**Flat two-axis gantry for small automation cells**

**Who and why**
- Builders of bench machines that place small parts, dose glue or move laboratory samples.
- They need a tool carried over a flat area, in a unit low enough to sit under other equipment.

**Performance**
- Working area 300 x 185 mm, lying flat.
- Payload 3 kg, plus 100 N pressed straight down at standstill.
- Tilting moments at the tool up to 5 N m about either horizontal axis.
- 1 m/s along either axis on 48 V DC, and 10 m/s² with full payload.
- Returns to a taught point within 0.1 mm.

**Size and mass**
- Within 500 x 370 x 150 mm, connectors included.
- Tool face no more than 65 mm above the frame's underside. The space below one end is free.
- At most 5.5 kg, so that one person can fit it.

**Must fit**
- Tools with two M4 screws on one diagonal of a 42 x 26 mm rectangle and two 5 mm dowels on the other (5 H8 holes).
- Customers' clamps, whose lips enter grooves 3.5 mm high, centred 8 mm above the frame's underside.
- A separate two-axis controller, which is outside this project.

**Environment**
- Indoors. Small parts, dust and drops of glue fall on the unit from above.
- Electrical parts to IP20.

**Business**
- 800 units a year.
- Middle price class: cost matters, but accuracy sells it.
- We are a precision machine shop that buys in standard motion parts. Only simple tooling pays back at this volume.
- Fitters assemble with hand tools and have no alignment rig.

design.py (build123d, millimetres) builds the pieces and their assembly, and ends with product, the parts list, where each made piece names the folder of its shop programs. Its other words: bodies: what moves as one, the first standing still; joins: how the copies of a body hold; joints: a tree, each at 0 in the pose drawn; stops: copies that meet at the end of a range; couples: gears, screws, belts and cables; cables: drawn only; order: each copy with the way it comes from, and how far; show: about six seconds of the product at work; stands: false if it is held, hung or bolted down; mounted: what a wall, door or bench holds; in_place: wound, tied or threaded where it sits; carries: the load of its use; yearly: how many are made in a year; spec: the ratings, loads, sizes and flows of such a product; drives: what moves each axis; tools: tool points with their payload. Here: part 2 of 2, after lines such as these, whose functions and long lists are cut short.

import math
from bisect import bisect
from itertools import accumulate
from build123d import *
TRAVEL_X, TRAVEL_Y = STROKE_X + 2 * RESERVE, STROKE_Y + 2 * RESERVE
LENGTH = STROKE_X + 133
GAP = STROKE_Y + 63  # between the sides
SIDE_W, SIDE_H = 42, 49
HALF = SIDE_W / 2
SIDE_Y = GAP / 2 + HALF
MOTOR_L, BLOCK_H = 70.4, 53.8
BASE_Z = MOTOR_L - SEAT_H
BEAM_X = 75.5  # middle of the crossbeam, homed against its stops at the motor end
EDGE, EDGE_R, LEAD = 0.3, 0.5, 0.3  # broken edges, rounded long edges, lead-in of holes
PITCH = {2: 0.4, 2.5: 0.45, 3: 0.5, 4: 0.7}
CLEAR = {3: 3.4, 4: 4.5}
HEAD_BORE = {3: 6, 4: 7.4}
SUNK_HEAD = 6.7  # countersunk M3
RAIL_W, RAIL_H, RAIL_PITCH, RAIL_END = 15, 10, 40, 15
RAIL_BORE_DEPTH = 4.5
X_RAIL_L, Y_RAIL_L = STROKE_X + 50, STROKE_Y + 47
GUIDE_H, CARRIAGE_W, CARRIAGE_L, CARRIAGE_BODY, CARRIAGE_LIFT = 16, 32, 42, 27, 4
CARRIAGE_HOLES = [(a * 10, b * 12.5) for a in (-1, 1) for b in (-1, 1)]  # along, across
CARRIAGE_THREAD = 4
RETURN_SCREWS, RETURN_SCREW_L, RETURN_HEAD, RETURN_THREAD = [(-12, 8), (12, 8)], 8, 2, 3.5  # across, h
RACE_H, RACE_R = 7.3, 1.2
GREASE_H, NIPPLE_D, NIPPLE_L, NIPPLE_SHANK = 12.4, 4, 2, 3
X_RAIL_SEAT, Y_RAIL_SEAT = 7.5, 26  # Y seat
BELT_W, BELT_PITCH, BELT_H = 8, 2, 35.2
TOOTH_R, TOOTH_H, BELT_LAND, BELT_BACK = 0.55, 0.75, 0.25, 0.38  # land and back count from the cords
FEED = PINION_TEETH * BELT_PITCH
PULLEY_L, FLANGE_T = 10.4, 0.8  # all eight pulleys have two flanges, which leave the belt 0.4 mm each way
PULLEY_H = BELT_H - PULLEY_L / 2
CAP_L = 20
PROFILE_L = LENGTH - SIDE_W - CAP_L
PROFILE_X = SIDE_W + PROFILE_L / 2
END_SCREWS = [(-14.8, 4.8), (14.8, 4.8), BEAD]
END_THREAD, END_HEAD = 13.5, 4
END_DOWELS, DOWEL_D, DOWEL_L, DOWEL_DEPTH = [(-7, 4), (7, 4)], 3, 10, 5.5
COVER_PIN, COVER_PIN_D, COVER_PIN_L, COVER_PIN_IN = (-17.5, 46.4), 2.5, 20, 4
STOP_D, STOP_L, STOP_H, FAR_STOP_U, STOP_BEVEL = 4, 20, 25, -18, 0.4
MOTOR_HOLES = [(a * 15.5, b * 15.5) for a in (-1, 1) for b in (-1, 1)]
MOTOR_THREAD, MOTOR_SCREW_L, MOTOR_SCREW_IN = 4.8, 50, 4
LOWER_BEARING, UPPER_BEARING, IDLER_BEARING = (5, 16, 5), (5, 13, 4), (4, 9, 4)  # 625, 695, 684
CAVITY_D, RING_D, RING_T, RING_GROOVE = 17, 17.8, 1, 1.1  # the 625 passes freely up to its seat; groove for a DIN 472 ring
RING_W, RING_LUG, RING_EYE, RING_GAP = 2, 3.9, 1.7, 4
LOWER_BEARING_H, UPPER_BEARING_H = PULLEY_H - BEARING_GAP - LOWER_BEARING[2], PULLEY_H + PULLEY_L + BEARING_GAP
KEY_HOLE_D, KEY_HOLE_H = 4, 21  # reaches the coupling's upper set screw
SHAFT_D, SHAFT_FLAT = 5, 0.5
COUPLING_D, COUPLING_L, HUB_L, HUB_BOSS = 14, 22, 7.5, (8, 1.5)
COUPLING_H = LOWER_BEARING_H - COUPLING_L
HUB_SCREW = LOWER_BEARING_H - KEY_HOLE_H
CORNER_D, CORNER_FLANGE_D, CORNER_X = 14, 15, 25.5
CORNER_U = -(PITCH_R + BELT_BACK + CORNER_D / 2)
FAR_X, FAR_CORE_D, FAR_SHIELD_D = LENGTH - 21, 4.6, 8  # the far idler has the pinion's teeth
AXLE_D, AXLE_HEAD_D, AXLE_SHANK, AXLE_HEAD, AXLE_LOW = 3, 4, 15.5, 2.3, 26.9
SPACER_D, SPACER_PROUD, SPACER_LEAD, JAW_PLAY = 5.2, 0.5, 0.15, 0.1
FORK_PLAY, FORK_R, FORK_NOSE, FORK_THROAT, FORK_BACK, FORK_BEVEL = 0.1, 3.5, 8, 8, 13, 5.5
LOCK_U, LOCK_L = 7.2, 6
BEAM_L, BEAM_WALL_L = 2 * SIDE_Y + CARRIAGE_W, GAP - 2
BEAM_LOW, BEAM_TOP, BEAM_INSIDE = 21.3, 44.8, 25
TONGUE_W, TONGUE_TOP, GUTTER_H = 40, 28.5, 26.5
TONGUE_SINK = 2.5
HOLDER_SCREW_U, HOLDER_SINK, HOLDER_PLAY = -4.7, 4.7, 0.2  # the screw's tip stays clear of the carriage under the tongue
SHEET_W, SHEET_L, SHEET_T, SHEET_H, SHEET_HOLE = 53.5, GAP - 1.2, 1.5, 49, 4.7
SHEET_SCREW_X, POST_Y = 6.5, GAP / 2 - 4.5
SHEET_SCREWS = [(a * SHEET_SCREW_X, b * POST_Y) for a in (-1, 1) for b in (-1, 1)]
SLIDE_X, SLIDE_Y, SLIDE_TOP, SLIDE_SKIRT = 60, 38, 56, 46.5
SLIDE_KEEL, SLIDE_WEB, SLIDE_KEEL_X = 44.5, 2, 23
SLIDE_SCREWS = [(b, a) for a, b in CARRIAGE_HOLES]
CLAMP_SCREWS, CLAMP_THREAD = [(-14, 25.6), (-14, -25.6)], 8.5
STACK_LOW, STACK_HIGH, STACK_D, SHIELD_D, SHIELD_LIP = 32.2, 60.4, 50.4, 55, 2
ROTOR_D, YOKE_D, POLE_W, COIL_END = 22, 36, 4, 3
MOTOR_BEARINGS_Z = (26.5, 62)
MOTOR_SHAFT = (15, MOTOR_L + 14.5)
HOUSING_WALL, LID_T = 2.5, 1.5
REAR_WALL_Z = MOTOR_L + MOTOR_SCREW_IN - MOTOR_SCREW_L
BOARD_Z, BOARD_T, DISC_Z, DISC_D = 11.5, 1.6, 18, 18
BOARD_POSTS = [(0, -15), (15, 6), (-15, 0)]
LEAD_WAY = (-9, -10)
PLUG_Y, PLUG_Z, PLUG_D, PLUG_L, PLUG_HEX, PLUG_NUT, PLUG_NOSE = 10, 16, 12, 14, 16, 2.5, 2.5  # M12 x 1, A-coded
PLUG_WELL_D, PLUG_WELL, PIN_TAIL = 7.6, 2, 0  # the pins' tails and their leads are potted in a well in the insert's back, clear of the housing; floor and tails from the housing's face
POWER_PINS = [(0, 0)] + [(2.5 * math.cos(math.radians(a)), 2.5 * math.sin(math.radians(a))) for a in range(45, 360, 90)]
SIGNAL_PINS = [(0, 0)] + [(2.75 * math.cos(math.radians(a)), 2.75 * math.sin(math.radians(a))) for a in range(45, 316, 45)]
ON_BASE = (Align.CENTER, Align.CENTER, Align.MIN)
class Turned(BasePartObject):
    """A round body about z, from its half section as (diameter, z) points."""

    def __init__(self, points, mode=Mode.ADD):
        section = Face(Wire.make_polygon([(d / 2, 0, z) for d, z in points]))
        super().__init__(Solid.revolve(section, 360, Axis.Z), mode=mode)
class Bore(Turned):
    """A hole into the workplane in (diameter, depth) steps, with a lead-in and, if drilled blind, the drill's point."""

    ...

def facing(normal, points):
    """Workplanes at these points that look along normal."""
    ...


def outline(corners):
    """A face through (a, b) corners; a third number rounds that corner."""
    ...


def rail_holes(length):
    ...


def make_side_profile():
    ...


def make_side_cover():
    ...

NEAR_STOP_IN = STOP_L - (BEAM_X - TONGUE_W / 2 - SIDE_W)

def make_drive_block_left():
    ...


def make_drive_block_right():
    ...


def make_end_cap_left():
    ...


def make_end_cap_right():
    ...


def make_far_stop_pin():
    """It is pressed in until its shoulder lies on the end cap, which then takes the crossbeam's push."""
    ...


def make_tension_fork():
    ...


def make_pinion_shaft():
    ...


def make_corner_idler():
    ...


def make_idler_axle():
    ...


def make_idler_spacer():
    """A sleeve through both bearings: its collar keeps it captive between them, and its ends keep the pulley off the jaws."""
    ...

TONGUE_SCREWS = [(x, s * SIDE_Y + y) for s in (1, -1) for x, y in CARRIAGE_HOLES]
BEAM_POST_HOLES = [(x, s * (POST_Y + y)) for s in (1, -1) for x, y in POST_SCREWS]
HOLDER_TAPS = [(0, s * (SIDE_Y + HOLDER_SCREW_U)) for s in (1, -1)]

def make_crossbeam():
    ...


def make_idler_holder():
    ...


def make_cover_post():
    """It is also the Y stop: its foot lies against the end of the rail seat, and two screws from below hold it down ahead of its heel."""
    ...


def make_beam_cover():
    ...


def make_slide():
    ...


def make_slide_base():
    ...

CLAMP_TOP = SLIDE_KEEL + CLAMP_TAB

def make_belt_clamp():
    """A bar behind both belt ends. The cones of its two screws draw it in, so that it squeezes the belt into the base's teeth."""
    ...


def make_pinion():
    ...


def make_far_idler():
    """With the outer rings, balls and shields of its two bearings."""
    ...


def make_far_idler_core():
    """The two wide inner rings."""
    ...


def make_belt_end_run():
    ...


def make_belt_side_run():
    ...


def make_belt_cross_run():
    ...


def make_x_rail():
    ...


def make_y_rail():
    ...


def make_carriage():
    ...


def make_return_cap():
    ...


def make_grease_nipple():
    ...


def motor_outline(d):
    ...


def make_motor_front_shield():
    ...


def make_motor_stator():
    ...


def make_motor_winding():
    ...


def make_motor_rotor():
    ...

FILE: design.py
def make_motor_housing():
    seat, bearing, coil = LOWER_BEARING[1], MOTOR_BEARINGS_Z[0] - 0.5, STACK_LOW - COIL_END - 1.5
    with BuildPart() as housing:
        with BuildSketch() as plan:
            add(motor_outline(SHIELD_D))
            Rectangle(HALF, SIDE_W, align=(Align.MAX, Align.CENTER))
            fillet(plan.vertices().group_by(Axis.X)[0], 1)
        extrude(amount=STACK_LOW + SHIELD_LIP)
        chamfer(housing.edges().group_by(Axis.Z)[0], EDGE)
        # Rear bearing seat and the room for the coils' ends
        Turned([(0, MOTOR_L), (STACK_D, MOTOR_L), (STACK_D, STACK_LOW), (YOKE_D + 1, STACK_LOW), (YOKE_D + 1, coil), (seat + 4, coil), (seat + 4, STACK_LOW - 1), (seat, STACK_LOW - 1),
                (seat, bearing), (SHAFT_D + 5, bearing), (SHAFT_D + 5, 0), (0, 0)], Mode.SUBTRACT)
        # The encoder's room, with a column round each motor screw and posts for the board
        with BuildSketch():
            add(encoder_room())
        extrude(amount=REAR_WALL_Z, mode=Mode.SUBTRACT)
        with BuildSketch(Plane.XY.offset(REAR_WALL_Z)):
            with Locations(BOARD_POSTS):
                Circle(2)
        extrude(amount=BOARD_Z + BOARD_T - REAR_WALL_Z)
        with facing((0, 0, -1), [(x, y, 0) for x, y in MOTOR_HOLES]):
            Bore((HEAD_BORE[3], REAR_WALL_Z), (CLEAR[3], MOTOR_L))
        with Locations((*LEAD_WAY, STACK_LOW)):
            Bore((4.5, STACK_LOW - REAR_WALL_Z), lead=0)
        with facing((-1, 0, 0), [(-HALF, s * PLUG_Y, PLUG_Z) for s in (-1, 1)]):
            Bore((PLUG_D - 2, 2), (3.6, 8), lead=0)
    return housing.part


def encoder_room():
    with BuildSketch() as sketch:
        Rectangle(SIDE_W - 2 * HOUSING_WALL, SIDE_W - 2 * HOUSING_WALL)
        with Locations([(x + math.copysign(2, x), y + math.copysign(2, y)) for x, y in MOTOR_HOLES]):
            RectangleRounded(11.4, 11.4, 3.7, mode=Mode.SUBTRACT)
    return sketch.face()


def make_motor_lid():
    with BuildPart() as lid:
        with BuildSketch():
            add(encoder_room())
        extrude(amount=LID_T)
    return lid.part


def make_encoder_board():
    top = BOARD_Z + BOARD_T
    with BuildPart() as board:
        with BuildSketch(Plane.XY.offset(BOARD_Z)):
            Circle(YOKE_D / 2 - 0.5)
            add(offset(encoder_room(), -0.5, mode=Mode.PRIVATE), mode=Mode.INTERSECT)
        extrude(amount=BOARD_T)
        # Forked optical sensor, eight-pole header, line driver and capacitors
        with Locations((DISC_D / 2 + 1, -3, top)):
            Box(8, 7, DISC_Z + 3 - top, align=ON_BASE)
        with Locations((0, 0, DISC_Z - 0.6)):
            Cylinder(DISC_D / 2 + 1, 1.7, align=ON_BASE, mode=Mode.SUBTRACT)
        with Locations((-1, PLUG_Y + 2, top)):
            Box(5, 9, 4.5, align=ON_BASE)
        with Locations((0, 0, BOARD_Z)):
            Box(10, 4, 1.5, align=(Align.CENTER, Align.CENTER, Align.MAX))
            with GridLocations(8, 10, 2, 2):
                Box(2, 1.2, 1, align=(Align.CENTER, Align.CENTER, Align.MAX))
    return board.part


def make_code_disc():
    with BuildPart() as disc:
        Turned([(SHAFT_D, MOTOR_SHAFT[0]), (8, MOTOR_SHAFT[0]), (8, DISC_Z), (DISC_D, DISC_Z), (DISC_D, DISC_Z + 0.5), (8, DISC_Z + 0.5), (8, DISC_Z + 3), (SHAFT_D, DISC_Z + 3)])
    return disc.part


def make_plug_shell():
    with BuildPart() as shell:
        with BuildSketch():
            RegularPolygon(PLUG_HEX / 2, 6, major_radius=False, rotation=90)
        extrude(amount=PLUG_NUT)
        Turned([(0, 0), (PLUG_HEX + 3, 0), (PLUG_HEX + 3, PLUG_NUT - 0.9), (PLUG_HEX, PLUG_NUT), (0, PLUG_NUT)], Mode.INTERSECT)
        Turned([(0, -2), (PLUG_D - 2, -2), (PLUG_D - 2, 0), (PLUG_D, 0), (PLUG_D, PLUG_L - PLUG_NOSE), (0, PLUG_L - PLUG_NOSE)])
        with Locations((0, 0, PLUG_L)):
            Hole(4.5)
    return shell.part


def plug_insert(pins, d):
    with BuildPart() as insert:
        nose = PLUG_L - PLUG_NOSE
        Turned([(0, PLUG_WELL), (PLUG_WELL_D, PLUG_WELL), (PLUG_WELL_D, -2), (9, -2), (9, nose), (PLUG_D - 0.4, nose), (PLUG_D - 0.4, PLUG_L - 0.6), (PLUG_D - 1.6, PLUG_L),
                (8.3, PLUG_L), (8.3, 5), (0, 5)])
        with Locations((3.9, 0, 5)):
            Box(1, 1.4, PLUG_L - 6, align=ON_BASE)  # coding key
        with Locations([(x, y, 5) for x, y in pins]):
            Hole(d / 2, 7)
    return insert.part


def make_power_insert():
    return plug_insert(POWER_PINS, 1)


def make_signal_insert():
    return plug_insert(SIGNAL_PINS, 0.8)


def plug_pin(d):
    with BuildPart() as pin:
        Turned([(0, PIN_TAIL), (d, PIN_TAIL), (d, PLUG_L - 2), (d / 2, PLUG_L - 1.5), (0, PLUG_L - 1.5)])
    return pin.part


def make_power_pin():
    return plug_pin(1)


def make_signal_pin():
    return plug_pin(0.8)


# ---- Bought: coupling, bearings and fasteners
def jaws(turn, width):
    """Sectors of the coupling, a half turn apart."""
    with BuildSketch() as sketch:
        corners = [(0, 0)] + [(COUPLING_D * math.cos(math.radians(a)), COUPLING_D * math.sin(math.radians(a))) for a in (-width / 2, width / 2)]
        with PolarLocations(0, 2, start_angle=turn):
            add(outline(corners))
        Circle(3.2, mode=Mode.SUBTRACT)
        Circle(COUPLING_D / 2, mode=Mode.INTERSECT)
    return sketch.sketch


def make_coupling_hub():
    boss_d, boss = HUB_BOSS
    with BuildPart() as hub:
        Turned([(SHAFT_D, 0), (boss_d, 0), (boss_d, boss), (COUPLING_D, boss), (COUPLING_D, HUB_L), (SHAFT_D, HUB_L)])
        with BuildSketch(Plane.XY.offset(HUB_L)):
            add(jaws(45, 45))
        extrude(amount=COUPLING_L - 2 * HUB_L - 0.5)
        with facing((-1, 0, 0), [(-COUPLING_D / 2, 0, HUB_SCREW)]):
            Bore((3, COUPLING_D / 2), lead=0)
    return hub.part


def make_coupling_spider():
    with BuildPart() as spider:
        with BuildSketch():
            Circle(COUPLING_D / 2)
            add(jaws(45, 45), mode=Mode.SUBTRACT)
            add(jaws(135, 45), mode=Mode.SUBTRACT)
            Circle(1.5, mode=Mode.SUBTRACT)
        extrude(amount=COUPLING_L - 2 * HUB_L)
    return spider.part


def ring(inside, outside, height):
    with BuildPart() as part:
        Turned([(inside, 0), (outside, 0), (outside, height), (inside, height)])
    return part.part


def inner_ring(size):
    bore, outside, width = size
    return ring(bore, bore + 0.32 * (outside - bore), width)


def outer_ring(size):
    """With the balls and shields."""
    bore, outside, width = size
    race, shield = bore + 0.32 * (outside - bore) + 0.06, outside - 0.3 * (outside - bore)
    with BuildPart() as part:
        Turned([(race, 0.3), (shield, 0.3), (shield, 0), (outside, 0), (outside, width), (shield, width), (shield, width - 0.3), (race, width - 0.3)])
    return part.part


def make_bore_ring():
    """With an eye for the pliers in each lug."""
    r, spread = RING_D / 2, RING_GAP / 2 + RING_EYE
    with BuildPart() as part:
        with BuildSketch():
            Circle(r)
            Circle(r - RING_W, mode=Mode.SUBTRACT)
            with Locations((r - RING_LUG, 0)):
                Rectangle(RING_LUG, 2 * (spread + RING_EYE), align=(Align.MIN, Align.CENTER))
            Circle(r, mode=Mode.INTERSECT)
            Rectangle(RING_D, RING_GAP, align=(Align.MIN, Align.CENTER), mode=Mode.SUBTRACT)
            with Locations([(r - RING_LUG + 1.4, s * (spread - 0.3)) for s in (-1, 1)]):
                Circle(RING_EYE / 2, mode=Mode.SUBTRACT)
        extrude(amount=RING_T)
    return part.part


def screw(d, length, head, top, key, socket):
    """head: its half section from the shank outward and up to top."""
    tip = 0.12 * d
    with BuildPart() as part:
        Turned([(0, -length), (d - 2 * tip, -length), (d, tip - length), *head, (0, top)])
        with BuildSketch(Plane.XY.offset(top)):
            RegularPolygon(key / 2, 6, major_radius=False)
        extrude(amount=-socket, mode=Mode.SUBTRACT)
    return part.part


def cap_screw(d, length):
    head, key = {2: (3.8, 1.5), 3: (5.5, 2.5), 4: (7, 3)}[d]
    return screw(d, length, [(d, 0), (head, 0), (head, 0.9 * d), (0.9 * head, d)], d, key, 0.55 * d)


def button_screw(length):
    return screw(3, length, [(3, 0), (5.7, 0), (5.7, 0.25), (5.2, 0.7), (4, 1.3), (2.6, 1.65)], 1.65, 2, 1)


def sunk_screw(length):
    return screw(3, length, [(3, -1.85), (SUNK_HEAD, 0)], 0, 2, 1.3)


def set_screw(length):
    return screw(3, length, [(3, 0)], 0, 1.5, 1.5)


def dowel(d, length):
    with BuildPart() as pin:
        Turned([(0, 0), (0.8 * d, 0), (d, 0.1 * d), (d, length - 0.1 * d), (0.8 * d, length), (0, length)])
    return pin.part


# ---- Places. Copies count from the left side (+y) to the right, and from the motor end.
SIDES = (1, -1)
UP, DOWN, ALONG, BACK = (0, 0, 0), (180, 0, 0), (0, 90, 0), (0, -90, 0)  # where a copy's z points


def on_side(s, x, u, h, turn=UP):
    return Location((x, s * (SIDE_Y + u), BASE_Z + h), turn)


def on_beam(x, y, h, turn=UP):
    return Location((BEAM_X + x, y, BASE_Z + h), turn)


def on_motor(s, x=0, y=0, z=0, turn=UP):
    return Location((HALF + x, s * SIDE_Y + y, z), turn)


def handed(s):
    return (0, 0, 0 if s > 0 else 180)


CAP_X = LENGTH - CAP_L
IDLERS = [on_side(s, FAR_X, 0, PULLEY_H) for s in SIDES] + [on_side(s, BEAM_X + a * CORNER_X, CORNER_U, PULLEY_H) for s in SIDES for a in (-1, 1)]
IDLER_BEARINGS = [place * Pos(0, 0, z) for place in IDLERS[2:] for z in (0, PULLEY_L - IDLER_BEARING[2])]
CARRIAGES = [on_side(s, BEAM_X, 0, X_RAIL_SEAT) for s in SIDES] + [on_beam(0, 0, Y_RAIL_SEAT, (0, 0, 90))]
POWER_PLUGS = [on_motor(s, -HALF, -PLUG_Y, PLUG_Z, BACK) for s in SIDES]
SIGNAL_PLUGS = [on_motor(s, -HALF, PLUG_Y, PLUG_Z, BACK) for s in SIDES]
BELT_HALVES = [Location((0, 0, BASE_Z + BELT_H), turn) for turn in (UP, DOWN)]
SET_SCREW_X = HALF - SHAFT_D / 2 + SHAFT_FLAT - 4

if __name__ == "__main__":
    side_profile, side_cover, x_rail, carriage, return_cap = make_side_profile(), make_side_cover(), make_x_rail(), make_carriage(), make_return_cap()
    fork, pinion, shaft, axle, holder, post = make_tension_fork(), make_pinion(), make_pinion_shaft(), make_idler_axle(), make_idler_holder(), make_cover_post()
    far_idler, corner_idler, hub, spider = make_far_idler(), make_corner_idler(), make_coupling_hub(), make_coupling_spider()
    shield, stator, winding, rotor, housing = make_motor_front_shield(), make_motor_stator(), make_motor_winding(), make_motor_rotor(), make_motor_housing()
    end_run, side_run, spacer = make_belt_end_run(), make_belt_side_run(), make_idler_spacer()
    board, shell, power_pin, signal_pin = make_encoder_board(), make_plug_shell(), make_power_pin(), make_signal_pin()
    assembly = Compound(children=[
        *[on_side(s, PROFILE_X, 0, 0, handed(s)) * side_profile for s in SIDES],  # Side profile
        *[on_side(s, PROFILE_X, 0, 0, handed(s)) * side_cover for s in SIDES],  # Side cover
        *[on_side(s, PROFILE_X, 0, X_RAIL_SEAT) * x_rail for s in SIDES],  # X rail
        *[on_side(s, PROFILE_X + x, 0, X_RAIL_SEAT + RAIL_H - RAIL_BORE_DEPTH) * cap_screw(3, 12) for s in SIDES for x in rail_holes(X_RAIL_L)],  # X rail screw
        on_side(1, HALF, 0, 0) * make_drive_block_left(),  # Drive block left-1
        on_side(-1, HALF, 0, 0) * make_drive_block_right(),  # Drive block right-1
        *[on_side(s, END_HEAD, u, h, BACK) * cap_screw(4, 50) for s in SIDES for u, h in END_SCREWS],  # Block screw
        on_side(1, CAP_X, 0, 0) * make_end_cap_left(),  # End cap left-1
        on_side(-1, CAP_X, 0, 0) * make_end_cap_right(),  # End cap right-1
        *[on_side(s, LENGTH - END_HEAD, u, h, ALONG) * cap_screw(4, 25) for s in SIDES for u, h in END_SCREWS],  # Cap screw
        *[on_side(s, x - DOWEL_L / 2, u, h, ALONG) * dowel(DOWEL_D, DOWEL_L) for s in SIDES for x in (SIDE_W, CAP_X) for u, h in END_DOWELS],  # Dowel
        *[on_side(s, SIDE_W - NEAR_STOP_IN, 0, STOP_H, ALONG) * dowel(STOP_D, STOP_L) for s in SIDES],  # Stop pin
        *[on_side(s, CAP_X, FAR_STOP_U, STOP_H, BACK) * make_far_stop_pin() for s in SIDES],  # Far stop pin
        *[on_side(s, x, *COVER_PIN, ALONG) * dowel(COVER_PIN_D, COVER_PIN_L) for s in SIDES for x in (SIDE_W - COVER_PIN_IN, CAP_X + COVER_PIN_IN - COVER_PIN_L)],  # Cover pin
        *[on_side(s, FAR_X, 0, 0) * fork for s in SIDES],  # Tension fork
        *[on_side(s, LENGTH - END_HEAD, 0, BELT_H, ALONG) * cap_screw(4, 8) for s in SIDES],  # Tension screw
        *[on_side(s, FAR_X + FORK_BACK + LOCK_L, u, BELT_H, ALONG) * set_screw(LOCK_L) for s in SIDES for u in (-LOCK_U, LOCK_U)],  # Lock screw
        *[on_side(s, HALF, 0, 0) * shaft for s in SIDES],  # Pinion shaft
        *[on_side(s, HALF, 0, PULLEY_H) * pinion for s in SIDES],  # Pinion
        *[on_side(s, HALF, 0, LOWER_BEARING_H) * inner_ring(LOWER_BEARING) for s in SIDES],  # Lower bearing inner ring
        *[on_side(s, HALF, 0, LOWER_BEARING_H) * outer_ring(LOWER_BEARING) for s in SIDES],  # Lower bearing outer ring
        *[on_side(s, HALF, 0, UPPER_BEARING_H) * inner_ring(UPPER_BEARING) for s in SIDES],  # Upper bearing inner ring
        *[on_side(s, HALF, 0, UPPER_BEARING_H) * outer_ring(UPPER_BEARING) for s in SIDES],  # Upper bearing outer ring
        *[on_side(s, HALF, 0, LOWER_BEARING_H - RING_T) * make_bore_ring() for s in SIDES],  # Bore ring
        *[on_side(s, HALF, 0, h, turn) * hub for s in SIDES for h, turn in ((COUPLING_H, UP), (LOWER_BEARING_H, DOWN))],  # Coupling hub
        *[on_side(s, HALF, 0, COUPLING_H + HUB_L) * spider for s in SIDES],  # Coupling spider
        *[on_side(s, SET_SCREW_X, 0, h, BACK) * set_screw(4) for s in SIDES for h in (COUPLING_H + HUB_SCREW, KEY_HOLE_H)],  # Hub screw
        *[on_motor(s) * shield for s in SIDES],  # Motor front shield
        *[on_motor(s) * stator for s in SIDES],  # Motor stator
        *[on_motor(s) * winding for s in SIDES],  # Motor winding
        *[on_motor(s) * rotor for s in SIDES],  # Motor rotor
        *[on_motor(s, z=z) * inner_ring(LOWER_BEARING) for s in SIDES for z in MOTOR_BEARINGS_Z],  # Motor bearing inner ring
        *[on_motor(s, z=z) * outer_ring(LOWER_BEARING) for s in SIDES for z in MOTOR_BEARINGS_Z],  # Motor bearing outer ring
        *[on_motor(s, z=MOTOR_BEARINGS_Z[0] - 0.5) * ring(12.5, 15.8, 0.5) for s in SIDES],  # Motor wave washer
        *[on_motor(s) * housing for s in SIDES],  # Motor housing
        *[on_motor(s) * make_motor_lid() for s in SIDES],  # Motor lid
        *[on_motor(s) * board for s in SIDES],  # Encoder board
        *[on_motor(s) * make_code_disc() for s in SIDES],  # Code disc
        *[place * shell for pair in zip(POWER_PLUGS, SIGNAL_PLUGS) for place in pair],  # Plug shell
        *[place * make_power_insert() for place in POWER_PLUGS],  # Power plug insert
        *[place * make_signal_insert() for place in SIGNAL_PLUGS],  # Signal plug insert
        *[place * Pos(x, y) * power_pin for place in POWER_PLUGS for x, y in POWER_PINS],  # Power pin
        *[place * Pos(x, y) * signal_pin for place in SIGNAL_PLUGS for x, y in SIGNAL_PINS],  # Signal pin
        *[on_motor(s, x, y, REAR_WALL_Z, DOWN) * cap_screw(3, MOTOR_SCREW_L) for s in SIDES for x, y in MOTOR_HOLES],  # Motor screw
        *[place * far_idler for place in IDLERS[:2]],  # Far idler
        *[place * Pos(0, 0, -SPACER_PROUD) * make_far_idler_core() for place in IDLERS[:2]],  # Far idler core
        *[place * corner_idler for place in IDLERS[2:]],  # Corner idler
        *[place * inner_ring(IDLER_BEARING) for place in IDLER_BEARINGS],  # Idler bearing inner ring
        *[place * outer_ring(IDLER_BEARING) for place in IDLER_BEARINGS],  # Idler bearing outer ring
        *[place * Pos(0, 0, AXLE_LOW - PULLEY_H) * axle for place in IDLERS],  # Idler axle
        *[place * Pos(0, 0, -SPACER_PROUD) * spacer for place in IDLERS[2:]],  # Idler spacer
        *[place * carriage for place in CARRIAGES],  # Carriage
        *[place * Rot(0, 0, turn) * return_cap for place in CARRIAGES for turn in (0, 180)],  # Return cap
        *[place * Rot(0, 0, turn) * Location((CARRIAGE_L / 2 - RETURN_HEAD, y, h), ALONG) * cap_screw(2, RETURN_SCREW_L) for place in CARRIAGES for turn in (0, 180) for y, h in RETURN_SCREWS],  # Return cap screw
        *[place * Location((CARRIAGE_L / 2, 0, GREASE_H), ALONG) * make_grease_nipple() for place in CARRIAGES[:2]],  # Grease nipple
        on_beam(0, 0, 0) * make_crossbeam(),  # Crossbeam-1
        *[on_beam(x, y, TONGUE_TOP - TONGUE_SINK) * cap_screw(3, 6) for x, y in TONGUE_SCREWS],  # Beam screw
        *[on_side(s, BEAM_X, 0, 0, handed(s)) * holder for s in SIDES],  # Idler holder
        *[on_beam(x, y, BEAM_TOP - HOLDER_SINK) * cap_screw(3, 16) for x, y in HOLDER_TAPS],  # Holder screw
        on_beam(0, 0, Y_RAIL_SEAT, (0, 0, 90)) * make_y_rail(),  # Y rail-1
        *[on_beam(0, y, Y_RAIL_SEAT + RAIL_H - RAIL_BORE_DEPTH) * cap_screw(3, 10) for y in rail_holes(Y_RAIL_L)],  # Y rail screw
        *[on_beam(0, s * POST_Y, 0, handed(s)) * post for s in SIDES],  # Cover post
        *[on_beam(x, y, BEAM_LOW, DOWN) * sunk_screw(12) for x, y in BEAM_POST_HOLES],  # Post screw
        on_beam(0, 0, SHEET_H) * make_beam_cover(),  # Beam cover-1
        *[on_beam(x, y, SHEET_H + SHEET_T) * sunk_screw(8) for x, y in SHEET_SCREWS],  # Cover screw
        on_beam(0, 0, 0) * make_slide_base(),  # Slide base-1
        on_beam(0, 0, 0) * make_slide(),  # Slide-1
        *[on_beam(x, y, SLIDE_KEEL + SLIDE_WEB) * button_screw(8) for x, y in SLIDE_SCREWS],  # Slide screw
        on_beam(0, 0, 0) * make_belt_clamp(),  # Belt clamp-1
        *[on_beam(x, y, CLAMP_TOP) * sunk_screw(10) for x, y in CLAMP_SCREWS],  # Clamp screw
        *[place * end_run for place in BELT_HALVES],  # Belt end run
        *[place * side_run for place in BELT_HALVES],  # Belt side run
        BELT_HALVES[0] * make_belt_cross_run(),  # Belt cross run-1
    ])


# ---- The product
def each(name, count, k=0):
    """The k-th lot of count copies of a piece."""
    return [f"{name}-{k * count + n + 1}" for n in range(count)]


def one(name, k):
    return f"{name}-{k + 1}"


def made(name, material, finish):
    return {name: {"folder": name.lower().replace(" ", "_"), "material": material, "finish": finish}}


def part_of(unit, material, finish, grams, **more):
    return {"bought": unit, "material": material, "finish": finish, "grams": grams, **more}


def thread(d, start, end, male=False):
    return {"male": male, "d": d, "pitch": PITCH[d], "from": start, "to": end}


def put(copies, way=(0, 0, 1), travel=60):
    return {"put": [copies] if isinstance(copies, str) else copies, "from": list(way), "travel": travel}


def point(place):
    return list(place.position)


MOTOR = "hybrid stepper motor NEMA 17, 24 to 48 V, 1.8 A, 0.5 Nm, with optical encoder 5 V, 500 lines, and M12 plugs"
GUIDE = "miniature recirculating ball guide, size 15, rail with carriage"
BELT = "open toothed belt, 2 mm pitch, 8 mm wide, 2092 mm long, polychloroprene with glass cords"
PINION = "timing pulley, 2 mm pitch, 19 teeth, two flanges, for 8 mm belt, bore 6 H7"
FAR_IDLER = "toothed idler pulley, 2 mm pitch, 19 teeth, two flanges, for 8 mm belt, on two shielded 693 ball bearings with wide inner rings, bore 3"
COUPLING = "backlash-free jaw coupling 14 x 22, bores 5 mm, 1.2 Nm"
BLOCKS, CAPS = ["Drive block left-1", "Drive block right-1"], ["End cap left-1", "End cap right-1"]
JAWS = each("Tension fork", 2) + [one("Idler holder", k // 2) for k in range(4)]
MILLED, EXTRUDED = "aluminium 6061-T6", "aluminium 6063-T6"
STEEL, STAINLESS, SHEET, BRASS = "free-cutting steel 11SMnPb30", "stainless steel 303", "stainless steel 304", "brass C360"
FROM_FRONT, FROM_BACK, FROM_BELOW = (-1, 0, 0), (1, 0, 0), (0, 0, -1)


def motor_fixed(k):
    single = ["Motor front shield", "Motor stator", "Motor winding", "Motor wave washer", "Motor housing", "Motor lid", "Encoder board", "Power plug insert", "Signal plug insert"]
    return [one(name, k) for name in single] + each("Motor bearing outer ring", 2, k) + each("Plug shell", 2, k) + each("Power pin", len(POWER_PINS), k) + each("Signal pin", len(SIGNAL_PINS), k)


def motor_moving(k):
    return [one("Motor rotor", k), one("Code disc", k)] + each("Motor bearing inner ring", 2, k)


def coupling(k):
    return each("Coupling hub", 2, k) + [one("Coupling spider", k)]


def runner(k):
    return [one("Carriage", k)] + each("Return cap", 2, k) + each("Return cap screw", 4, k) + each("Grease nipple", 2)[k:k + 1]


def bearing(name, k):
    return [one(f"{name} bearing inner ring", k), one(f"{name} bearing outer ring", k)]


def corner_idler_steps(k, way):
    """Pulley, bearings and spacer are built aside as one cartridge, which is slid into its jaw and pinned."""
    cartridge = [put(one("Corner idler", k)), put(bearing("Idler", 2 * k), FROM_BELOW, 10), put(one("Idler spacer", k), travel=15), put(bearing("Idler", 2 * k + 1), travel=10)]
    return [{"group": f"idler {k + 3}", "steps": cartridge}, put(f"@idler {k + 3}", way, 25), put(one("Idler axle", k + 2), travel=25)]


def side_steps(k):
    pins = [one("Stop pin", k), one("Cover pin", 2 * k), *each("Dowel", 2, 2 * k)]
    return [
        put(one("Side profile", k)),
        put(one("X rail", k)),
        put(each("X rail screw", len(rail_holes(X_RAIL_L)), k)),
        {"group": f"drive block {k + 1}", "steps": [put(BLOCKS[k]), put(pins, FROM_BACK, 10)]},
        put(f"@drive block {k + 1}", FROM_FRONT, 25),
        put(each("Block screw", 3, k), FROM_FRONT),
    ]


def cap_steps(k):
    pins = [one("Far stop pin", k), one("Cover pin", 2 * k + 1), *each("Dowel", 2, 2 * k + 1)]
    return [{"group": f"end cap {k + 1}", "steps": [put(CAPS[k]), put(pins, FROM_FRONT, 10)]}, put(f"@end cap {k + 1}", FROM_BACK, 25), put(each("Cap screw", 3, k), FROM_BACK, 35)]


def fork_steps(k):
    idler = [one("Far idler", k), one("Far idler core", k)]
    return [{"group": f"fork {k + 1}", "steps": [put(JAWS[k]), put(idler, FROM_FRONT, 25), put(one("Idler axle", k), travel=25)]}, put(f"@fork {k + 1}", FROM_FRONT, 20)]


def pinion_steps(k):
    steps = [put(one("Pinion shaft", k)), put(one("Pinion", k), travel=20), put(bearing("Lower", k), FROM_BELOW, 20), put(bearing("Upper", k), travel=10)]
    return [{"group": f"pinion {k + 1}", "steps": steps}, put(f"@pinion {k + 1}", FROM_BELOW), put(one("Bore ring", k), FROM_BELOW, 35)]


def holder_steps(k):
    return [{"group": f"holder {k + 1}", "steps": [put(one("Idler holder", k)), *corner_idler_steps(2 * k, FROM_FRONT), *corner_idler_steps(2 * k + 1, FROM_BACK)]},
            put(f"@holder {k + 1}"), put(one("Holder screw", k))]


def beam_steps():
    """The crossbeam is built aside, with both carriages pushed against their shoulders, and is run onto the rails from the far end. It sets the sides parallel."""
    steps = [put("Crossbeam-1"), put(runner(0), FROM_BELOW, 20), put(runner(1), FROM_BELOW, 20), put(each("Beam screw", 8)),
             put("Y rail-1"), put(each("Y rail screw", len(rail_holes(Y_RAIL_L)))), put(runner(2), (0, 1, 0), BEAM_L / 2 + CARRIAGE_L),
             *holder_steps(0), *holder_steps(1), put(each("Cover post", 2)), put(each("Post screw", 4), FROM_BELOW, 20)]
    return [{"group": "crossbeam", "steps": steps}, put("@crossbeam", FROM_BACK, PROFILE_L + 10)]


def motor_steps(k):
    lower, upper = each("Hub screw", 2, k)
    return [{"group": f"motor {k + 1}", "steps": [put(motor_fixed(k) + motor_moving(k)), put(coupling(k), travel=15), put(lower, FROM_FRONT, 10)]},
            put(f"@motor {k + 1}", FROM_BELOW, 40), put(each("Motor screw", 4, k), FROM_BELOW, 85), put(upper, FROM_FRONT, 25)]


def pose(x, y):
    """All joints with the slide at x, y. The one belt turns motor 1 and its far idler with x - y, motor 2 and its far idler with -x - y, and the corner idlers with y."""
    corner = math.degrees(y / (CORNER_D / 2 + BELT_BACK))
    return {"x": x, "y": y, "motor 1": (x - y) * 360 / FEED, "motor 2": (-x - y) * 360 / FEED, **{f"idler {k}": corner for k in range(3, 7)}}


def leads(s):
    return [{"name": "motor leads, 4 cores", "d": 2.4, "finish": "red plastic", "through": [*[["frame", point(on_motor(s, x, -PLUG_Y, PLUG_Z)), [1, 0, 0]] for x in (-HALF - PIN_TAIL, 2 - HALF)], ["frame", point(on_motor(s, *LEAD_WAY, REAR_WALL_Z + 1)), [0, 0, 1]], ["frame", point(on_motor(s, *LEAD_WAY, STACK_LOW - COIL_END - 0.5)), [0, 0, 1]]]},
            {"name": "encoder leads, 8 cores", "d": 2.4, "finish": "grey plastic", "through": [["frame", point(on_motor(s, -HALF - PIN_TAIL, PLUG_Y, PLUG_Z)), [1, 0, 0]], ["frame", point(on_motor(s, -3.5, PLUG_Y + 0.5, PLUG_Z - 0.5)), [1, 0, 0]]]}]


product = {
    "name": "Planar H-gantry, 300 x 185 mm",
    "yearly": 800,
    "pieces": {
        **made("Side profile", EXTRUDED, "aluminium"),
        **made("Side cover", "PVC", "#e4e4e4 plastic"),
        **made("Drive block left", MILLED, "aluminium"),
        **made("Drive block right", MILLED, "aluminium"),
        **made("End cap left", MILLED, "aluminium"),

        **made("End cap right", MILLED, "aluminium"),
        **made("Far stop pin", STAINLESS, "stainless steel"),
        **made("Tension fork", MILLED, "aluminium"),
        **made("Pinion shaft", STEEL, "blackened steel"),
        **made("Corner idler", MILLED, "aluminium"),
        **made("Idler axle", STAINLESS, "stainless steel"),
        **made("Idler spacer", BRASS, "brass"),
        **made("Crossbeam", EXTRUDED, "aluminium"),
        **made("Idler holder", MILLED, "aluminium"),
        **made("Cover post", MILLED, "aluminium"),
        **made("Beam cover", SHEET, "#dcdee0 stainless steel"),
        **made("Slide base", MILLED, "aluminium"),
        **made("Slide", EXTRUDED, "aluminium"),
        **made("Belt clamp", MILLED, "aluminium"),
        "Pinion": part_of(PINION, "aluminium", "aluminium", 2),
        "Far idler": part_of(FAR_IDLER, "aluminium", "aluminium", 3),
        "Far idler core": part_of(FAR_IDLER, "steel", "steel", 0.8),
        "Belt end run": part_of(BELT, "rubber CR", "black rubber", 1.5),
        "Belt side run": part_of(BELT, "rubber CR", "black rubber", 8.6),
        "Belt cross run": part_of(BELT, "rubber CR", "black rubber", 3.2),
        "X rail": part_of(GUIDE, "steel", "steel", 371),
        "Y rail": part_of(GUIDE, "steel", "steel", 244),
        "Carriage": part_of(GUIDE, "steel", "steel", 53, threads=[
            *[thread(3, [x, y, GUIDE_H], [x, y, GUIDE_H - CARRIAGE_THREAD]) for x, y in CARRIAGE_HOLES],
            *[thread(2, [s * CARRIAGE_BODY / 2, y, h], [s * (CARRIAGE_BODY / 2 - RETURN_THREAD), y, h]) for s in (-1, 1) for y, h in RETURN_SCREWS]]),
        "Return cap": part_of(GUIDE, "acetal (POM)", "black plastic", 3, threads=[thread(3, [CARRIAGE_L / 2, 0, GREASE_H], [CARRIAGE_L / 2 - NIPPLE_SHANK, 0, GREASE_H])]),
        "Return cap screw": part_of(GUIDE, "steel", "blackened steel", 0.3, threads=[thread(2, [0, 0, 0], [0, 0, -RETURN_SCREW_L], male=True)]),
        "Grease nipple": part_of(GUIDE, "steel", "zinc steel", 0.3, threads=[thread(3, [0, 0, 0], [0, 0, -NIPPLE_SHANK], male=True)]),
        "Motor front shield": part_of(MOTOR, "aluminium", "aluminium", 36),
        "Motor stator": part_of(MOTOR, "electrical steel M400-50A", "#c9cbcd steel", 176),
        "Motor winding": part_of(MOTOR, "copper", "copper", 52),
        "Motor rotor": part_of(MOTOR, "steel", "steel", 82),
        "Motor bearing inner ring": part_of(MOTOR, "steel", "steel", 1.5),
        "Motor bearing outer ring": part_of(MOTOR, "steel", "steel", 3.5),
        "Motor wave washer": part_of(MOTOR, "spring steel", "steel", 0.2),
        "Motor housing": part_of(MOTOR, "aluminium", "aluminium", 62),
        "Motor lid": part_of(MOTOR, "aluminium", "aluminium", 5),
        "Encoder board": part_of(MOTOR, "FR4", "green plastic", 4),
        "Code disc": part_of(MOTOR, "aluminium", "chrome", 1),
        "Plug shell": part_of(MOTOR, "brass", "#c9cbcd nickel", 8),
        "Power plug insert": part_of(MOTOR, "PA6", "black plastic", 1),
        "Signal plug insert": part_of(MOTOR, "PA6", "black plastic", 1),
        "Power pin": part_of(MOTOR, "brass", "brass", 0.1),
        "Signal pin": part_of(MOTOR, "brass", "brass", 0.06),
        "Coupling hub": part_of(COUPLING, "aluminium", "aluminium", 3, threads=[thread(3, [-COUPLING_D / 2, 0, HUB_SCREW], [-SHAFT_D / 2, 0, HUB_SCREW])]),
        "Coupling spider": part_of(COUPLING, "TPU", "red plastic", 0.7),
        "Lower bearing inner ring": {"bought": "BEARING 625"},
        "Lower bearing outer ring": {"bought": "BEARING 625"},
        "Upper bearing inner ring": {"bought": "BEARING 695"},
        "Upper bearing outer ring": {"bought": "BEARING 695"},
        "Idler bearing inner ring": {"bought": "BEARING 684"},
        "Idler bearing outer ring": {"bought": "BEARING 684"},
        "Bore ring": part_of("retaining ring for bores DIN 472, 17 x 1, clip", "spring steel", "blackened steel", 0.8, flexible=True),
        "Dowel": {"bought": "ISO2338 3x10"},
        "Stop pin": {"bought": "ISO2338 4x20"},
        "Cover pin": part_of("hardened dowel pin ISO 8734, 2.5 m6 x 20", "steel", "steel", 0.8),
        "X rail screw": {"bought": "ISO4762 M3x12", "finish": "blackened steel"},
        "Y rail screw": {"bought": "ISO4762 M3x10", "finish": "blackened steel"},
        "Block screw": {"bought": "ISO4762 M4x50", "finish": "zinc steel"},
        "Cap screw": {"bought": "ISO4762 M4x25", "finish": "zinc steel"},
        "Tension screw": {"bought": "ISO4762 M4x8", "finish": "zinc steel"},
        "Lock screw": {"bought": "ISO4026 M3x6"},
        "Hub screw": {"bought": "ISO4026 M3x4"},
        "Motor screw": {"bought": "ISO4762 M3x50", "finish": "zinc steel"},
        "Beam screw": {"bought": "ISO4762 M3x6", "finish": "zinc steel"},
        "Holder screw": {"bought": "ISO4762 M3x16", "finish": "zinc steel"},
        "Post screw": {"bought": "ISO10642 M3x12", "finish": "zinc steel"},
        "Cover screw": {"bought": "ISO10642 M3x8", "finish": "zinc steel"},
        "Slide screw": {"bought": "ISO7380 M3x8", "finish": "zinc steel"},
        "Clamp screw": {"bought": "ISO10642 M3x10", "finish": "zinc steel"},
    },
    "bodies": {
        "frame": each("Side profile", 2),
        "beam": ["Crossbeam-1", "Y rail-1", "Beam cover-1", *runner(0), *runner(1), *each("Beam screw", 8), *each("Idler holder", 2), *each("Holder screw", 2),
                 *each("Y rail screw", len(rail_holes(Y_RAIL_L))), *each("Cover post", 2), *each("Post screw", 4), *each("Cover screw", 4),
                 *each("Idler axle", 6)[2:], *each("Idler spacer", 4), *each("Idler bearing inner ring", 8), *each("Belt end run", 2), "Belt cross run-1"],
        "slide": ["Slide-1", "Slide base-1", *runner(2), *each("Slide screw", 4), "Belt clamp-1", *each("Clamp screw", 2)],
        **{f"shaft {k + 1}": [one("Pinion shaft", k), one("Pinion", k), bearing("Lower", k)[0], bearing("Upper", k)[0], *coupling(k), *each("Hub screw", 2, k), *motor_moving(k)] for k in range(2)},
        **{f"pulley {k + 1}": [one("Far idler", k)] for k in range(2)},
        **{f"pulley {k + 3}": [one("Corner idler", k), *each("Idler bearing outer ring", 2, k)] for k in range(4)},
    },
    "joins": [
        *[[one(name, k), seats[k], "press"] for name, seats in (("Stop pin", BLOCKS), ("Far stop pin", CAPS)) for k in range(2)],
        *[[pin, (BLOCKS, CAPS)[n % 2][n // 2], "press"] for n, pin in enumerate(each("Cover pin", 4))],
        *[[pin, (BLOCKS, CAPS)[n // 2 % 2][n // 4], "press"] for n, pin in enumerate(each("Dowel", 8))],
        *[[bearing(name, k)[0], one("Pinion shaft", k), "press"] for name in ("Lower", "Upper") for k in range(2)],
        *[[one("Pinion", k), one("Pinion shaft", k), "press"] for k in range(2)],
        *[[one("Bore ring", k), BLOCKS[k], "snap"] for k in range(2)],
        *[[bearing("Idler", n)[1], one("Corner idler", n // 2), "press"] for n in range(8)],
        *[[one("Idler axle", k), jaw, "press"] for k, jaw in enumerate(JAWS)],
        *[[one("Side cover", k), one("Side profile", k), "snap"] for k in range(2)],
    ],
    "joints": [
        {"name": "x", "type": "slide", "on": "frame", "moves": "beam", "at": point(on_side(1, BEAM_X, 0, X_RAIL_SEAT + RACE_H)), "axis": [1, 0, 0], "range": [0, TRAVEL_X]},
        {"name": "y", "type": "slide", "on": "beam", "moves": "slide", "at": point(on_beam(0, 0, Y_RAIL_SEAT + RACE_H)), "axis": [0, 1, 0], "range": [-TRAVEL_Y / 2, TRAVEL_Y / 2]},
        *[{"name": f"motor {k + 1}", "type": "hinge", "on": "frame", "moves": f"shaft {k + 1}", "at": point(on_side(s, HALF, 0, BELT_H)), "axis": [0, 0, 1]} for k, s in enumerate(SIDES)],
        *[{"name": f"idler {k + 1}", "type": "hinge", "on": "frame" if k < 2 else "beam", "moves": f"pulley {k + 1}", "at": point(place), "axis": [0, 0, 1]} for k, place in enumerate(IDLERS)],
    ],
    "stops": [
        {"joint": "x", "at": 0, "between": ["Crossbeam-1", "Stop pin-1"]},
        {"joint": "x", "at": TRAVEL_X, "between": ["Crossbeam-1", "Far stop pin-1"]},
        {"joint": "y", "at": TRAVEL_Y / 2, "between": ["Slide base-1", "Cover post-1"]},
        {"joint": "y", "at": -TRAVEL_Y / 2, "between": ["Slide base-1", "Cover post-2"]},
    ],
    # Each far idler turns with its pinion. Each motor turns with both axes at once, as pose() gives it
    "couples": [{"follows": f"idler {k + 1}", "drive": f"motor {k + 1}", "between": [one("Far idler", k), one("Pinion", k)], "belt": one("Belt side run", k)} for k in range(2)],
    # Both motors drive both axes: 2 x 0.2 N m on the 6.05 mm pitch radius give 66 N
    "drives": [
        {"joint": "x", "by": ["Motor stator-1", "Motor rotor-1"], "rated": 66, "peak": 66, "speed": 1000, "brake": False, "with": "y"},
        {"joint": "y", "by": ["Motor stator-2", "Motor rotor-2"], "rated": 66, "peak": 66, "speed": 1000, "brake": False, "with": "x"},
    ],
    "tools": [{"on": "Slide-1", "at": point(on_beam(0, 0, SLIDE_TOP)), "payload_kg": 3}],
    # The two-axis controller is a box of its own and is left out; its safe torque off input, which the stop button opens, cuts the load rail.
    # Load rail: controller, 24 to 48 V, 6 A. Encoder rail: controller, 5 V, 0.1 A for each encoder.
    # Motors 1 and 2: a two-phase MOSFET stage each, 1.8 A a phase, through the 5-pole M12 plug (4 A a pin) and the 4-core motor leads.
    # Encoders 1 and 2: an RS-422 input each for A, B and index, through the 8-pole M12 plug and the 8-core encoder leads.
    "cables": [cable for s in SIDES for cable in leads(s)],
    # Set screws, and the screws of the crossbeam and the slide, go in with thread-locking compound
    "order": [
        *side_steps(0), *side_steps(1),
        *beam_steps(),
        *cap_steps(0), *cap_steps(1),
        put("Slide base-1"),
        *fork_steps(0), *fork_steps(1),
        # The forks are still loose: each is drawn out of its pocket to take the belt round its idler. A loop is pushed through each drive block's window into the empty chamber
        {"put": [*each("Belt end run", 2), *each("Belt side run", 2), "Belt cross run-1"], "in_place": "threaded"},
        *pinion_steps(0), *pinion_steps(1),
        {"put": ["Belt clamp-1"], "path": [[-0.8, 0, 0], [0, 0, 40]]}, put(each("Clamp screw", 2)),
        put("Slide-1"), put(each("Slide screw", 4)),
        # The belt is tensioned to 45 N by its note, and the forks are locked
        put(each("Tension screw", 2), FROM_BACK, 20), put(each("Lock screw", 4), FROM_BACK, 15),
        *motor_steps(0), *motor_steps(1),
        put("Beam cover-1", (0, 1, 0), 300), put(each("Cover screw", 4)),
        put(each("Side cover", 2), travel=20),
    ],
    "show": [{"move": pose(x, y), "seconds": seconds} for x, y, seconds in ((250, 0, 1.2), (250, -85, 0.8), (40, 85, 1.4), (290, 85, 1.2), (0, 0, 1.4))],
    "carries": [{"on": ["Slide-1"], "newtons": 130}],  # 3 kg of payload and 100 N of process force
    "stands": False,
    "mounted": each("Side profile", 2),  # by the user's clamps in their grooves
    "spec": {"grams": 4610, "size": [LENGTH + PLUG_L, GAP + 2 * SIDE_W, BASE_Z + SLIDE_TOP], "volts": 48, "ip": 20, "mates": [["Slide-1", "M4"]]},
}
